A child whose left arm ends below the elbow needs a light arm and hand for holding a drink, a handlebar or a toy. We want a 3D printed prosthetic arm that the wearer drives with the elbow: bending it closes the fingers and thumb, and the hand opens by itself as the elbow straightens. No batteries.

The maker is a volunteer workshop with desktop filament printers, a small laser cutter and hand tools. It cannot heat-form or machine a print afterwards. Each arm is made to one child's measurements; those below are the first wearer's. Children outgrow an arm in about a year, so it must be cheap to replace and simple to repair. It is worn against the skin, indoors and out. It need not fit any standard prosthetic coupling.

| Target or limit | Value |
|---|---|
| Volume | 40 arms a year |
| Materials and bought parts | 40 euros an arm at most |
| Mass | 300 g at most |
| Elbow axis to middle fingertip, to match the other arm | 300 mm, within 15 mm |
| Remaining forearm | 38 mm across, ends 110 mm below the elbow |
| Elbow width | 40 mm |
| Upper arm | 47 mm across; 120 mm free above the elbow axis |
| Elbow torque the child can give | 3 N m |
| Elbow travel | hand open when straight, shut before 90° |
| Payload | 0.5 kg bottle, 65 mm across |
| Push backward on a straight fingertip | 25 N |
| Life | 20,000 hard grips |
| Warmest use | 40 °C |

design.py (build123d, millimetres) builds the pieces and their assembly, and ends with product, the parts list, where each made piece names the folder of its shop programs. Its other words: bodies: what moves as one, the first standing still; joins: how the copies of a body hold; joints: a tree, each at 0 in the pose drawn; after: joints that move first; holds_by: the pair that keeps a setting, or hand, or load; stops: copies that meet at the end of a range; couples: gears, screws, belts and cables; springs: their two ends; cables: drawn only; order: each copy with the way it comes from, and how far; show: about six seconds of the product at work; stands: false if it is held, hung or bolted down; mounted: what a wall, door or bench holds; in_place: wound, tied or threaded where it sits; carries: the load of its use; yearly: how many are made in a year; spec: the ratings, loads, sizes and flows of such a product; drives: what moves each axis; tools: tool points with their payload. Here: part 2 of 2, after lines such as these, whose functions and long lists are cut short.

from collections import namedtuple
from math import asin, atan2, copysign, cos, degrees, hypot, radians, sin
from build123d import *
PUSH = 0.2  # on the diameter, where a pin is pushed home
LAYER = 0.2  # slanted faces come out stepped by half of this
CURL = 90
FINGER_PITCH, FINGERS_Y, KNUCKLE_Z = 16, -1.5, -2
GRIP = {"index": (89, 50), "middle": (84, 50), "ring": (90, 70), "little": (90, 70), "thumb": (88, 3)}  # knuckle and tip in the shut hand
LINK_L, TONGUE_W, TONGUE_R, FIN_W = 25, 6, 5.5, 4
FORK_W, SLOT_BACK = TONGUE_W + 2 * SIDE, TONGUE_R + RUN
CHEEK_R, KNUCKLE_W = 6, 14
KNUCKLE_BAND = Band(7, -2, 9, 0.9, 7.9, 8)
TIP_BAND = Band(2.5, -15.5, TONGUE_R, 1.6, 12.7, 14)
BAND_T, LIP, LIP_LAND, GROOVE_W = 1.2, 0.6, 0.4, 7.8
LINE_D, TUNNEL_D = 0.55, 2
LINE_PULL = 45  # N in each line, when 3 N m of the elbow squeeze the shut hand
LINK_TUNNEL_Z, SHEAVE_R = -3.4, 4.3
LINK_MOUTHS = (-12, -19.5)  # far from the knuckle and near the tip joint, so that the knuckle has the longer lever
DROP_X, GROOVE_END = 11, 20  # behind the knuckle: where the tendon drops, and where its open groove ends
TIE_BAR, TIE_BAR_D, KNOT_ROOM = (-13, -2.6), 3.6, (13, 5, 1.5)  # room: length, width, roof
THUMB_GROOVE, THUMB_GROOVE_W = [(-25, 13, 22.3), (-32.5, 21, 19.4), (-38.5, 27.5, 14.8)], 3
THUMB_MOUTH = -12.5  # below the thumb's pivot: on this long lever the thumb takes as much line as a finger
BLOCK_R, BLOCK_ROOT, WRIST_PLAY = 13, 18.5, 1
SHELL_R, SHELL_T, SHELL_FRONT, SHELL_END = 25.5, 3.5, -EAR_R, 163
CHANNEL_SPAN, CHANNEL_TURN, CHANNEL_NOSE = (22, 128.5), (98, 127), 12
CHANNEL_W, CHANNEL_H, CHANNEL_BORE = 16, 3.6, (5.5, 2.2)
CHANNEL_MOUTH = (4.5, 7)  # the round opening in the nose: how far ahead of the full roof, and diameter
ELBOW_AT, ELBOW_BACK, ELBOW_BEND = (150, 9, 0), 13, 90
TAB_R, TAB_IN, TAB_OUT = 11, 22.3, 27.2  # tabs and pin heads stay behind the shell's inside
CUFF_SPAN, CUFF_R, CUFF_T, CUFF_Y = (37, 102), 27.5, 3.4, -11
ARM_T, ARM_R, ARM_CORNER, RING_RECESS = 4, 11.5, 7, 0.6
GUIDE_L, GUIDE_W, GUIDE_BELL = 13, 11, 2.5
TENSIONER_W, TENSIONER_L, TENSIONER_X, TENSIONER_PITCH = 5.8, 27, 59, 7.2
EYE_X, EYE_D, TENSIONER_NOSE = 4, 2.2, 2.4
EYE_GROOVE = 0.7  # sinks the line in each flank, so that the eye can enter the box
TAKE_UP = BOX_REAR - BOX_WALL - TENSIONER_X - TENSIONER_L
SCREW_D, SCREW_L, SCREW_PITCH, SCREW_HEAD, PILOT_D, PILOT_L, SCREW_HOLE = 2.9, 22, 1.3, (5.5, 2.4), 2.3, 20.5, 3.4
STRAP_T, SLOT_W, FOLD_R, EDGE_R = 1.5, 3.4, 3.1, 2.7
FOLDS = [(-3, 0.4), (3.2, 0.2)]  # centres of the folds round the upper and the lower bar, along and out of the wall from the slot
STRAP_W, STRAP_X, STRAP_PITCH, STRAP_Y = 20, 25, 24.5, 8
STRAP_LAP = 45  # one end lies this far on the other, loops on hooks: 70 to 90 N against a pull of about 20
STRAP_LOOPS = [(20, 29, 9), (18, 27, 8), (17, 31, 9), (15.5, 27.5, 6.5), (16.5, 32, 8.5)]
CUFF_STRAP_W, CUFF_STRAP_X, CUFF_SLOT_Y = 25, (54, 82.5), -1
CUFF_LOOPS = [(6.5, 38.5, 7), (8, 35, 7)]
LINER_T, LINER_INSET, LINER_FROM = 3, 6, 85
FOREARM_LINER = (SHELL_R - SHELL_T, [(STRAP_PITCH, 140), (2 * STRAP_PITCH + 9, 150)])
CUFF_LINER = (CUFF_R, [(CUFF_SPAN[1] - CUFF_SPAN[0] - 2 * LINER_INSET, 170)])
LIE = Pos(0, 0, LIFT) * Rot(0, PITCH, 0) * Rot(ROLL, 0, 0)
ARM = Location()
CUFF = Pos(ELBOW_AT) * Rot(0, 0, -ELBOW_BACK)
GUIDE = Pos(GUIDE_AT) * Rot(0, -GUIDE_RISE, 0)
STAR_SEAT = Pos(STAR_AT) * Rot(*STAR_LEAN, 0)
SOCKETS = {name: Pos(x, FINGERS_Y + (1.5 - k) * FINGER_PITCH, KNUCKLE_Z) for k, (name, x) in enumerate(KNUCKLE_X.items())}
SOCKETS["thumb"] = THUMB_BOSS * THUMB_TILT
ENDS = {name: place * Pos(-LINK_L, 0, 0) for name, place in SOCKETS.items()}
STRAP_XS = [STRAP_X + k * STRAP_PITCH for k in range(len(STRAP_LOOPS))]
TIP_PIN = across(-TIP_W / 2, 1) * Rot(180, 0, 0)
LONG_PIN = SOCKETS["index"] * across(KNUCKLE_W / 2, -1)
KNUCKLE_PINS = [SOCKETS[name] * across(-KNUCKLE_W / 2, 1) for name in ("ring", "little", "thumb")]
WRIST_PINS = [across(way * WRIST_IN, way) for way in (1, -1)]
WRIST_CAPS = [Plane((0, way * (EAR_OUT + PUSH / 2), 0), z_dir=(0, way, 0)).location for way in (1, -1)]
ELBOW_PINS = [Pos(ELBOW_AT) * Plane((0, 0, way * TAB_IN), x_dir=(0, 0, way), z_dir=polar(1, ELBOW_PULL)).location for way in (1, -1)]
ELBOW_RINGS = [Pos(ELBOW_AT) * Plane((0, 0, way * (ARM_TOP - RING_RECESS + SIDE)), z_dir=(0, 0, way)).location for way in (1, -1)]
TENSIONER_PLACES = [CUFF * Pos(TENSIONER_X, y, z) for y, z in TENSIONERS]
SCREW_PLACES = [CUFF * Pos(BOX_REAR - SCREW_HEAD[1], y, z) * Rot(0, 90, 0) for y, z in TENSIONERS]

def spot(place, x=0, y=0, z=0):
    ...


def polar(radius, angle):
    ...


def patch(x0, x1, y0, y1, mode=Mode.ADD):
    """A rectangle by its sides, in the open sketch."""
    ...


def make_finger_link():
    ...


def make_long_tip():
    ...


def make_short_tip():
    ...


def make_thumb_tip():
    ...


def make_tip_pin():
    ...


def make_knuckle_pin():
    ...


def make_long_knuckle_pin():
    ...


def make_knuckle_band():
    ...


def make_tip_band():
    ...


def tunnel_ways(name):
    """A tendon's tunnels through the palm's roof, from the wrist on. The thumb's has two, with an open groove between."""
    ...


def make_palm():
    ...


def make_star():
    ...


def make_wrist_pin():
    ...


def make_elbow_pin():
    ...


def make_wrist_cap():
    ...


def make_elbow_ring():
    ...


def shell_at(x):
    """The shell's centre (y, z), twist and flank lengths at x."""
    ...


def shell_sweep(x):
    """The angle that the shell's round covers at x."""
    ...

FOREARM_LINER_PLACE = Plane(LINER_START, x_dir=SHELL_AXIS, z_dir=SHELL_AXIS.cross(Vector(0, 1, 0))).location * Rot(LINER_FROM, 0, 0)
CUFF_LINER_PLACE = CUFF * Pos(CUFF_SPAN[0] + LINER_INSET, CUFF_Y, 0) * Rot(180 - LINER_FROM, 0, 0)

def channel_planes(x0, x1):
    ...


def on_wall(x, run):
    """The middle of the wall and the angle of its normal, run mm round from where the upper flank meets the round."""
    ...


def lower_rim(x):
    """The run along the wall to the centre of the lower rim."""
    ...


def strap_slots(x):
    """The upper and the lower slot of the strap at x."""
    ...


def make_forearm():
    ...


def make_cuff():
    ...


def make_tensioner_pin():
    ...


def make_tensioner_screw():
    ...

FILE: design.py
# Straps and liners

def heading(first, second):
    """The direction of a tape that runs from one round (centre, signed radius) to the next."""
    way = second[0] - first[0]
    return degrees(atan2(way.Y, way.X) - asin((second[1] - first[1]) / way.length))


def on_tape(bend, share, side=0):
    """The point that lies this share of the way round a bend, and side out from the tape's middle."""
    centre, r, start, turn = bend
    return centre + polar(r + side, start + turn * share - 90)


def strap_bends(limb, hug, loop, slots, edges):
    """A strap's middle line as arcs (centre, radius, heading at the start, turn; negative: clockwise), with straights between them; its ends have no turn.
    It hugs the limb from slot to slot. Both ends fold back round the shell's bars, and the upper one lies on the lower, so that unlike faces meet."""
    layer = STRAP_T + PUSH / 2
    folds = [(middle + polar(along, angle + 90) + polar(out, angle), -FOLD_R) for (middle, angle), (along, out) in zip(slots, FOLDS)]
    bight, rim, back = (Vector(loop[:2]), -loop[2]), (edges[0], -EDGE_R - layer), (limb, -hug - 2 * layer)
    upper = [rim, back] if heading(bight, rim) > heading(bight, back) else [back]
    lower = [(centre, r + layer) for centre, r in upper]
    rolls = [*lower, (edges[1], -EDGE_R), folds[1], (limb, hug), folds[0], bight, *upper]
    headings = [heading(*pair) for pair in zip(rolls, rolls[1:])]
    headings = [heading(bight, upper[0]), *headings, headings[len(lower) - 1]]
    bends = [(centre, r, before, copysign((after - before) * copysign(1, r) % 360, r)) for (centre, r), before, after in zip(rolls, headings, headings[1:])]
    # The lap: the shared rounds, the straight down to the lower rim, and as much of the straight above as is still needed
    shared = bends[:len(lower) + 1]
    straights = [(on_tape(after, 0) - on_tape(before, 1)).length for before, after in zip(shared, shared[1:])]
    lead = max(STRAP_LAP - sum(straights) - sum(r * radians(turn) for _, r, _, turn in shared[:-1]), 2 * STRAP_T)
    ends = [(centre + polar(run, way), r, way, 0) for (centre, r), way, run in ((rolls[0], headings[0], -lead), (back, headings[-1], straights[-1]))]
    return [ends[0], *bends, ends[1]]


def forearm_strap_bends(k):
    x = STRAP_XS[k]
    centre, twist, legs = shell_at(x)
    front, rear = x - STRAP_W / 2, x + STRAP_W / 2
    edges = [on_wall(front, -shell_at(front)[2][0])[0], on_wall(rear, lower_rim(rear))[0]]
    limb = centre + polar(legs[1] / 2 + 1, twist + shell_sweep(x) / 2 - 180)
    return strap_bends(limb, SHELL_R - SHELL_T - LINER_T + STRAP_T / 2, STRAP_LOOPS[k], strap_slots(x), edges)


def cuff_strap_bends(k):
    wall = CUFF_R + CUFF_T / 2
    slots = [(Vector(CUFF_SLOT_Y, side * wall), side * 90) for side in (1, -1)]
    edges = [Vector(ARM_R - 1, side * wall) for side in (1, -1)]
    return strap_bends(Vector(CUFF_Y / 2, 0), CUFF_R - LINER_T + STRAP_T / 2, CUFF_LOOPS[k], slots, edges)


def strap(bends, width):
    with BuildPart() as tape:
        with BuildSketch(Plane.YZ):
            with BuildLine():
                ends = []
                for side in (STRAP_T / 2, -STRAP_T / 2):
                    arcs = [[on_tape(bend, share, side) for share in (0, 0.5, 1)] for bend in bends]
                    for arc in arcs[1:-1]:
                        ThreePointArc(*arc)
                    for before, after in zip(arcs, arcs[1:]):
                        Line(before[2], after[0])
                    ends.append((arcs[0][0], arcs[-1][2]))
                for pair in zip(*ends):
                    Line(*pair)
            make_face()
        extrude(amount=width / 2, both=True)
    return tape.part


def make_forearm_strap_a():
    return strap(forearm_strap_bends(0), STRAP_W)


def make_forearm_strap_b():
    return strap(forearm_strap_bends(1), STRAP_W)


def make_forearm_strap_c():
    return strap(forearm_strap_bends(2), STRAP_W)


def make_forearm_strap_d():
    return strap(forearm_strap_bends(3), STRAP_W)


def make_forearm_strap_e():
    return strap(forearm_strap_bends(4), STRAP_W)


def make_cuff_strap_a():
    return strap(cuff_strap_bends(0), CUFF_STRAP_W)


def make_cuff_strap_b():
    return strap(cuff_strap_bends(1), CUFF_STRAP_W)


def liner(radius, steps):
    """Foam rolled about x, from +y toward +z; a step is its length and the angle that it covers."""
    with BuildPart() as foam:
        x = 0
        for length, angle in steps:
            with BuildSketch():
                patch(x, x + length, radius - LINER_T, radius)
            revolve(axis=Axis.X, revolution_arc=angle)
            x += length
    return foam.part


def make_forearm_liner():
    return liner(*FOREARM_LINER)


def make_cuff_liner():
    return liner(*CUFF_LINER)


# Tendons, joints and order of assembly, in the product's frame

def at(place, x=0, y=0, z=0):
    return list(spot(LIE * place, x, y, z))


def toward(place, x=0, y=0, z=0):
    return list((spot(LIE * place, x, y, z) - spot(LIE * place)).normalized())


def tendon(name, tensioner, side, lane):
    """One run of line from a tensioner's eye to a tie bar, taut between its guides; lane is its place in the bundle."""
    spread, clear = lane * (LINE_D + 0.05), LINE_D / 2 + PUSH
    eye_y, (bar_x, bar_z), bar_r = side * (TENSIONER_W / 2 - EYE_GROOVE + clear), TIE_BAR, TIE_BAR_D / 2 + clear
    under, floor = -SHEAVE_R - clear, LINK_TUNNEL_Z - TUNNEL_D / 2 + LINE_D / 2
    roof = [Spline(points) @ (k / 7) for points in tunnel_ways(name) for k in range(8)]
    if name == "thumb":
        roof[8:], knuckle = [THUMB_GROOVE[1], *roof[8:-1]], [(CHEEK_R, 0, THUMB_MOUTH)]
    else:
        knuckle = [(DROP_X, 0, KNUCKLE_BAND.level - 1), (DROP_X, 0, SHEAVE_R), (DROP_X, 0, under + 2), (DROP_X - 3, 0, under), (SLOT_BACK + 1, 0, under + PUSH)]
    guides = [
        (f"tensioner {tensioner + 1}", TENSIONER_PLACES[tensioner], [(EYE_X - clear, 0, 0), (EYE_X - clear, eye_y, 0), (-1, eye_y, 0)]),
        ("cuff", CUFF * GUIDE, [(GUIDE_L + 2, spread, -clear), (0, spread / 2, -0.8 * spread)]),
        ("forearm", ARM, [plane.from_local_coords((SHELL_R + CHANNEL_BORE[1] / 2, -spread))
                          for plane in channel_planes(CHANNEL_SPAN[1], CHANNEL_SPAN[0] - CHANNEL_MOUTH[0] / 2)]),
        ("palm", ARM, roof),
        ("palm", SOCKETS[name], knuckle),
        (f"{name} link", SOCKETS[name], [(x, 0, floor) for x in LINK_MOUTHS]),
        (f"{name} tip", ENDS[name], [(bar_x - turn.Y, 0, bar_z - turn.X) for turn in (polar(bar_r, angle) for angle in range(0, 301, 60))])]
    points = [(body, spot(LIE * place, *point)) for body, place, run in guides for point in run]
    through = []
    for k, (body, point) in enumerate(points):
        way = points[min(k + 1, len(points) - 1)][1] - points[max(k - 1, 0)][1]
        through.append([body, list(point), list(way.normalized())])
    return {"d": LINE_D, "finish": "#6e6c6c plastic", "through": through}


if __name__ == "__main__":
    finger_link, long_tip, short_tip = make_finger_link(), make_long_tip(), make_short_tip()
    tip_pin, knuckle_pin = make_tip_pin(), make_knuckle_pin()
    wrist_pin, wrist_cap, elbow_pin, elbow_ring = make_wrist_pin(), make_wrist_cap(), make_elbow_pin(), make_elbow_ring()
    tensioner_pin, tensioner_screw = make_tensioner_pin(), make_tensioner_screw()
    knuckle_band, tip_band = make_knuckle_band(), make_tip_band()
    assembly = Compound(children=[
        LIE * CUFF * make_cuff(),  # Cuff-1
        LIE * make_forearm(),  # Forearm-1
        LIE * make_palm(),  # Palm-1
        LIE * STAR_SEAT * Pos(0, 0, LAYER / 2) * make_star(),  # Star-1
        *[LIE * place * finger_link for place in SOCKETS.values()],  # Finger link
        *[LIE * ENDS[name] * long_tip for name in ("middle", "ring")],  # Long tip
        *[LIE * ENDS[name] * short_tip for name in ("index", "little")],  # Short tip
        LIE * ENDS["thumb"] * make_thumb_tip(),  # Thumb tip-1
        *[LIE * place * TIP_PIN * tip_pin for place in ENDS.values()],  # Tip pin
        *[LIE * place * knuckle_pin for place in KNUCKLE_PINS],  # Knuckle pin
        LIE * LONG_PIN * make_long_knuckle_pin(),  # Long knuckle pin-1
        *[LIE * place * knuckle_band for place in SOCKETS.values()],  # Knuckle band
        *[LIE * place * tip_band for place in ENDS.values()],  # Tip band
        *[LIE * place * wrist_pin for place in WRIST_PINS],  # Wrist pin
        *[LIE * place * wrist_cap for place in WRIST_CAPS],  # Wrist cap
        *[LIE * place * elbow_pin for place in ELBOW_PINS],  # Elbow pin
        *[LIE * place * elbow_ring for place in ELBOW_RINGS],  # Elbow ring
        *[LIE * place * tensioner_pin for place in TENSIONER_PLACES],  # Tensioner pin
        *[LIE * place * tensioner_screw for place in SCREW_PLACES],  # Tensioner screw
        LIE * Pos(STRAP_XS[0], 0, 0) * make_forearm_strap_a(),  # Forearm strap A-1
        LIE * Pos(STRAP_XS[1], 0, 0) * make_forearm_strap_b(),  # Forearm strap B-1
        LIE * Pos(STRAP_XS[2], 0, 0) * make_forearm_strap_c(),  # Forearm strap C-1
        LIE * Pos(STRAP_XS[3], 0, 0) * make_forearm_strap_d(),  # Forearm strap D-1
        LIE * Pos(STRAP_XS[4], 0, 0) * make_forearm_strap_e(),  # Forearm strap E-1
        LIE * CUFF * Pos(CUFF_STRAP_X[0], 0, 0) * make_cuff_strap_a(),  # Cuff strap A-1
        LIE * CUFF * Pos(CUFF_STRAP_X[1], 0, 0) * make_cuff_strap_b(),  # Cuff strap B-1
        LIE * FOREARM_LINER_PLACE * make_forearm_liner(),  # Forearm liner-1
        LIE * CUFF_LINER_PLACE * make_cuff_liner(),  # Cuff liner-1
    ])

NAVY, SLATE, NATURAL, RED = "#383e55 plastic", "#667282 plastic", "#e2d0a6 plastic", "#ee1c1c plastic"
PRINTS = {"Cuff": NAVY, "Forearm": NATURAL, "Palm": SLATE, "Star": NATURAL, "Finger link": RED, "Long tip": SLATE, "Short tip": SLATE,
          "Thumb tip": SLATE, "Tip pin": RED, "Knuckle pin": RED, "Long knuckle pin": RED, "Wrist pin": RED, "Wrist cap": RED,
          "Elbow pin": RED, "Elbow ring": RED, "Tensioner pin": RED}
FOREARM_STRAPS, CUFF_STRAPS = [f"Forearm strap {c}" for c in "ABCDE"], [f"Cuff strap {c}" for c in "AB"]
DIGITS = {  # link, tip, tip pin, knuckle band, tip band
    "index": ("Finger link-1", "Short tip-1", "Tip pin-1", "Knuckle band-1", "Tip band-1"),
    "middle": ("Finger link-2", "Long tip-1", "Tip pin-2", "Knuckle band-2", "Tip band-2"),
    "ring": ("Finger link-3", "Long tip-2", "Tip pin-3", "Knuckle band-3", "Tip band-3"),
    "little": ("Finger link-4", "Short tip-2", "Tip pin-4", "Knuckle band-4", "Tip band-4"),
    "thumb": ("Finger link-5", "Thumb tip-1", "Tip pin-5", "Knuckle band-5", "Tip band-5")}


def folder(name):
    return name.lower().replace(" ", "_")


product = {
    "name": "Elbow-driven 3D printed prosthetic arm",
    "yearly": 40,
    "pieces": {
        **{name: {"folder": folder(name), "material": "PLA", "finish": finish} for name, finish in PRINTS.items()},
        **{name: {"folder": folder(name), "material": "fabric", "finish": "black fabric"} for name in FOREARM_STRAPS + CUFF_STRAPS},
        **{name: {"folder": folder(name), "material": "foam", "finish": "black foam"} for name in ("Forearm liner", "Cuff liner")},
        **{name: {"bought": f"latex-free orthodontic rubber band {band.size} mm, {band.ounces} oz", "finish": "#bdb59a rubber", "grams": 0.05}
           for name, band in (("Knuckle band", KNUCKLE_BAND), ("Tip band", TIP_BAND))},
        "Tensioner screw": {"bought": f"TAPPING {SCREW_D}x{SCREW_L}", "finish": "stainless steel"},
    },
    "bodies": {
        "cuff": ["Cuff-1", "Cuff liner-1", *[f"{name}-1" for name in CUFF_STRAPS]],
        "forearm": ["Forearm-1", "Forearm liner-1", *[f"{name}-1" for name in FOREARM_STRAPS],
                    *[f"{name}-{k}" for name in ("Elbow pin", "Elbow ring", "Wrist pin", "Wrist cap") for k in (1, 2)]],
        "palm": ["Palm-1", "Star-1", "Long knuckle pin-1", "Knuckle pin-1", "Knuckle pin-2", "Knuckle pin-3", *[copies[3] for copies in DIGITS.values()]],
        **{f"{name} link": [link] for name, (link, *_) in DIGITS.items()},
        **{f"{name} tip": [tip, pin, elastic] for name, (_, tip, pin, _, elastic) in DIGITS.items()},
        **{f"tensioner {k}": [f"Tensioner pin-{k}"] for k in (1, 2, 3)},
        **{f"screw {k}": [f"Tensioner screw-{k}"] for k in (1, 2, 3)},
    },
    "joins": [
        ["Star-1", "Palm-1", "glue"], ["Forearm liner-1", "Forearm-1", "glue"], ["Cuff liner-1", "Cuff-1", "glue"],
        *[[pin, tip, "snap"] for _, tip, pin, *_ in DIGITS.values()],
        *[[pin, "Palm-1", "snap"] for pin in ("Long knuckle pin-1", "Knuckle pin-1", "Knuckle pin-2", "Knuckle pin-3")],
        *[[f"{ring}-{k}", f"{pin}-{k}", "snap"] for ring, pin in (("Wrist cap", "Wrist pin"), ("Elbow ring", "Elbow pin")) for k in (1, 2)],
        # No strap is knotted: each is wound round the bars beside its two slots, and its ends close on each other by hook and loop
        *[[f"{name}-1", "Forearm-1", "tie"] for name in FOREARM_STRAPS],
        *[[f"{name}-1", "Cuff-1", "tie"] for name in CUFF_STRAPS],
    ],
    "joints": [
        # The wearer's arm moves and holds the elbow, and the shut hand ends its bend through the tendons
        {"name": "elbow", "type": "hinge", "on": "cuff", "moves": "forearm", "at": at(CUFF), "axis": toward(CUFF, z=-1),
         "range": [0, ELBOW_BACK + ELBOW_BEND], "holds_by": "hand"},
        # The wrist is no working axis: its range is the play between its two stops
        {"name": "wrist", "type": "hinge", "on": "forearm", "moves": "palm", "at": at(ARM), "axis": toward(ARM, y=1), "range": [0, WRIST_PLAY]},
        *[{"name": f"{name} knuckle", "type": "hinge", "on": "palm", "moves": f"{name} link", "at": at(SOCKETS[name]),
           "axis": toward(SOCKETS[name], y=-1), "range": [0, CURL]} for name in DIGITS],
        *[{"name": f"{name} tip", "type": "hinge", "on": f"{name} link", "moves": f"{name} tip", "at": at(ENDS[name]),
           "axis": toward(ENDS[name], y=-1), "range": [0, CURL]} for name in DIGITS],
        *[{"name": f"tensioner {k}", "type": "slide", "on": "cuff", "moves": f"tensioner {k}", "at": at(place),
           "axis": toward(place, x=1), "range": [0, TAKE_UP]} for k, place in enumerate(TENSIONER_PLACES, 1)],
        *[{"name": f"screw {k}", "type": "screw", "pitch": SCREW_PITCH, "on": f"tensioner {k}", "moves": f"screw {k}", "at": at(place),
           "axis": toward(place, z=-1), "range": [0, 360 * TAKE_UP / SCREW_PITCH], "after": {f"tensioner {k}": TAKE_UP}}
          for k, place in enumerate(SCREW_PLACES, 1)],
    ],
    "stops": [
        {"joint": "elbow", "at": 0, "between": ["Forearm-1", "Cuff-1"]},
        *[{"joint": "wrist", "at": angle, "between": ["Palm-1", "Forearm-1"]} for angle in (0, WRIST_PLAY)],
        *[{"joint": f"{name} knuckle", "at": 0, "between": [link, "Palm-1"]} for name, (link, *_) in DIGITS.items()],
        *[{"joint": f"{name} tip", "at": 0, "between": [tip, link]} for name, (link, tip, *_) in DIGITS.items()],
        *[{"joint": f"tensioner {k}", "at": 0, "between": [f"Tensioner screw-{k}", "Cuff-1"]} for k in (1, 2, 3)],  # the seated head holds the pin by its thread
        *[{"joint": f"tensioner {k}", "at": TAKE_UP, "between": [f"Tensioner pin-{k}", "Cuff-1"]} for k in (1, 2, 3)],
    ],
    "couples": [
        *[{"follows": f"{name} {joint}", "drive": "elbow", "ratio": GRIP[name][k] / (ELBOW_BACK + ELBOW_BEND), "cable": True}
          for name in DIGITS for k, joint in enumerate(("knuckle", "tip"))],
    ],
    "springs": [
        *[{"copy": copies[3], "from": ["palm", at(SOCKETS[name], KNUCKLE_BAND.rear + FIN_W / 2, 0, KNUCKLE_BAND.level + BAND_T / 2)],
           "to": [f"{name} link", at(SOCKETS[name], KNUCKLE_BAND.front - FIN_W / 2, 0, KNUCKLE_BAND.level + BAND_T / 2)]} for name, copies in DIGITS.items()],
        *[{"copy": copies[4], "from": [f"{name} link", at(SOCKETS[name], TIP_BAND.rear + FIN_W / 2 - LINK_L, 0, TIP_BAND.level + BAND_T / 2)],
           "to": [f"{name} tip", at(ENDS[name], TIP_BAND.front - FIN_W / 2, 0, TIP_BAND.level + BAND_T / 2)]} for name, copies in DIGITS.items()],
    ],
    # No supply, motor or sensor: the wearer's elbow is the only drive. The tendons are 445 N braided line. Round the bottle, 3 N m put 36 N into each;
    # their 290 deg of bends leave 17 N, and the digits press with 26 N in all, which holds 7 N by friction. They are drawn without their knots
    "cables": [tendon("thumb", 0, 1, 2), tendon("index", 1, 1, 1), tendon("middle", 1, -1, 0), tendon("ring", 2, 1, -1), tendon("little", 2, -1, -2)],
    "order": [
        *[{"group": name, "steps": [
            {"put": [link]},
            {"put": [tip], "from": toward(ENDS[name], x=-1), "travel": 20},
            {"put": [pin], "from": toward(ENDS[name] * TIP_PIN, x=-1), "travel": 20},
            {"put": [elastic], "in_place": "opened"}]} for name, (link, tip, pin, _, elastic) in DIGITS.items()],
        {"group": "hand", "steps": [
            {"put": ["Palm-1"]},
            {"put": ["Star-1"], "from": toward(STAR_SEAT, z=1), "travel": 20},
            *[step for k, name in enumerate(("ring", "little", "thumb")) for step in (
                {"put": [f"@{name}"], "from": toward(SOCKETS[name], x=-1), "travel": 80},
                {"put": [f"Knuckle pin-{k + 1}"], "from": toward(KNUCKLE_PINS[k], x=-1), "travel": 40})],
            *[{"put": [f"@{name}"], "from": toward(SOCKETS[name], x=-1), "travel": 80} for name in ("middle", "index")],
            {"put": ["Long knuckle pin-1"], "from": toward(LONG_PIN, x=-1), "travel": 40},
            {"put": [copies[3] for copies in DIGITS.values()], "in_place": "opened"}]},
        {"group": "lower arm", "steps": [
            {"put": ["Forearm-1"]},
            {"put": ["Forearm liner-1"], "from": toward(FOREARM_LINER_PLACE, x=1), "travel": 150},
            {"put": ["@hand"], "from": toward(ARM, x=-1), "travel": 30},
            *[step for k, place in enumerate(WRIST_PINS, 1) for step in (
                {"put": [f"Wrist pin-{k}"], "path": [[18 * v for v in toward(place, x=-1)], [40 * v for v in toward(ARM, z=-1)]]},
                {"put": [f"Wrist cap-{k}"], "from": toward(place, x=1), "travel": 15})]]},
        {"put": ["Cuff-1"]},
        {"put": ["Cuff liner-1"], "from": toward(CUFF, x=1), "travel": 70},
        {"put": [f"Tensioner pin-{k}" for k in (1, 2, 3)], "path": [[18 * v for v in toward(CUFF, x=-1)], [20 * v for v in toward(CUFF, z=1)]]},
        {"put": [f"Tensioner screw-{k}" for k in (1, 2, 3)], "from": toward(CUFF, x=1), "travel": 30},
        {"put": ["@lower arm"], "from": toward(ARM, x=-1), "travel": 40},
        *[step for k, place in enumerate(ELBOW_PINS, 1) for step in (
            {"put": [f"Elbow pin-{k}"], "path": [[18 * v for v in toward(place, x=-1)], [40 * v for v in toward(ARM, y=1)]]},
            {"put": [f"Elbow ring-{k}"], "from": toward(place, x=1), "travel": 15})],
        # The tendons are strung and knotted here, before the straps go on
        {"put": [f"{name}-1" for name in FOREARM_STRAPS + CUFF_STRAPS], "in_place": "threaded"},
    ],
    "show": [{"move": {"elbow": ELBOW_BACK + ELBOW_BEND}, "seconds": 2}, {"move": {"elbow": ELBOW_BACK}, "seconds": 1.5},
             {"move": {"elbow": 75}, "seconds": 1.2}, {"move": {"elbow": 0}, "seconds": 1.3}],
    "tools": [{"on": "Palm-1", "at": at(ARM, -65, FINGERS_Y, -30), "payload_kg": 0.5}],
    "drives": [],  # body-powered
    "stands": False,
    "mounted": ["Cuff-1"],  # strapped to the wearer's upper arm
    "carries": [{"on": ["Palm-1"], "newtons": 5}],  # a half-litre bottle, which the digits press against the palm
    "spec": {
        "grams": 215,
        "loads": [
            {"on": "Long tip-1", "newtons": 25, "way": toward(ARM, z=1), "at": at(ENDS["middle"], -35, 0, -9)},  # a finger bent backward
            {"on": "Forearm-1", "newtons": len(DIGITS) * LINE_PULL, "way": toward(ELBOW_PINS[0], z=1), "at": at(CUFF, -TAB_R, 0, TAB_OUT)},  # the tendons across the elbow
            *[{"on": f"Tensioner pin-{k}", "newtons": LINE_PULL * lines, "way": toward(CUFF, x=-1)} for k, lines in ((1, 1), (2, 2), (3, 2))]],  # full curl
    },
}
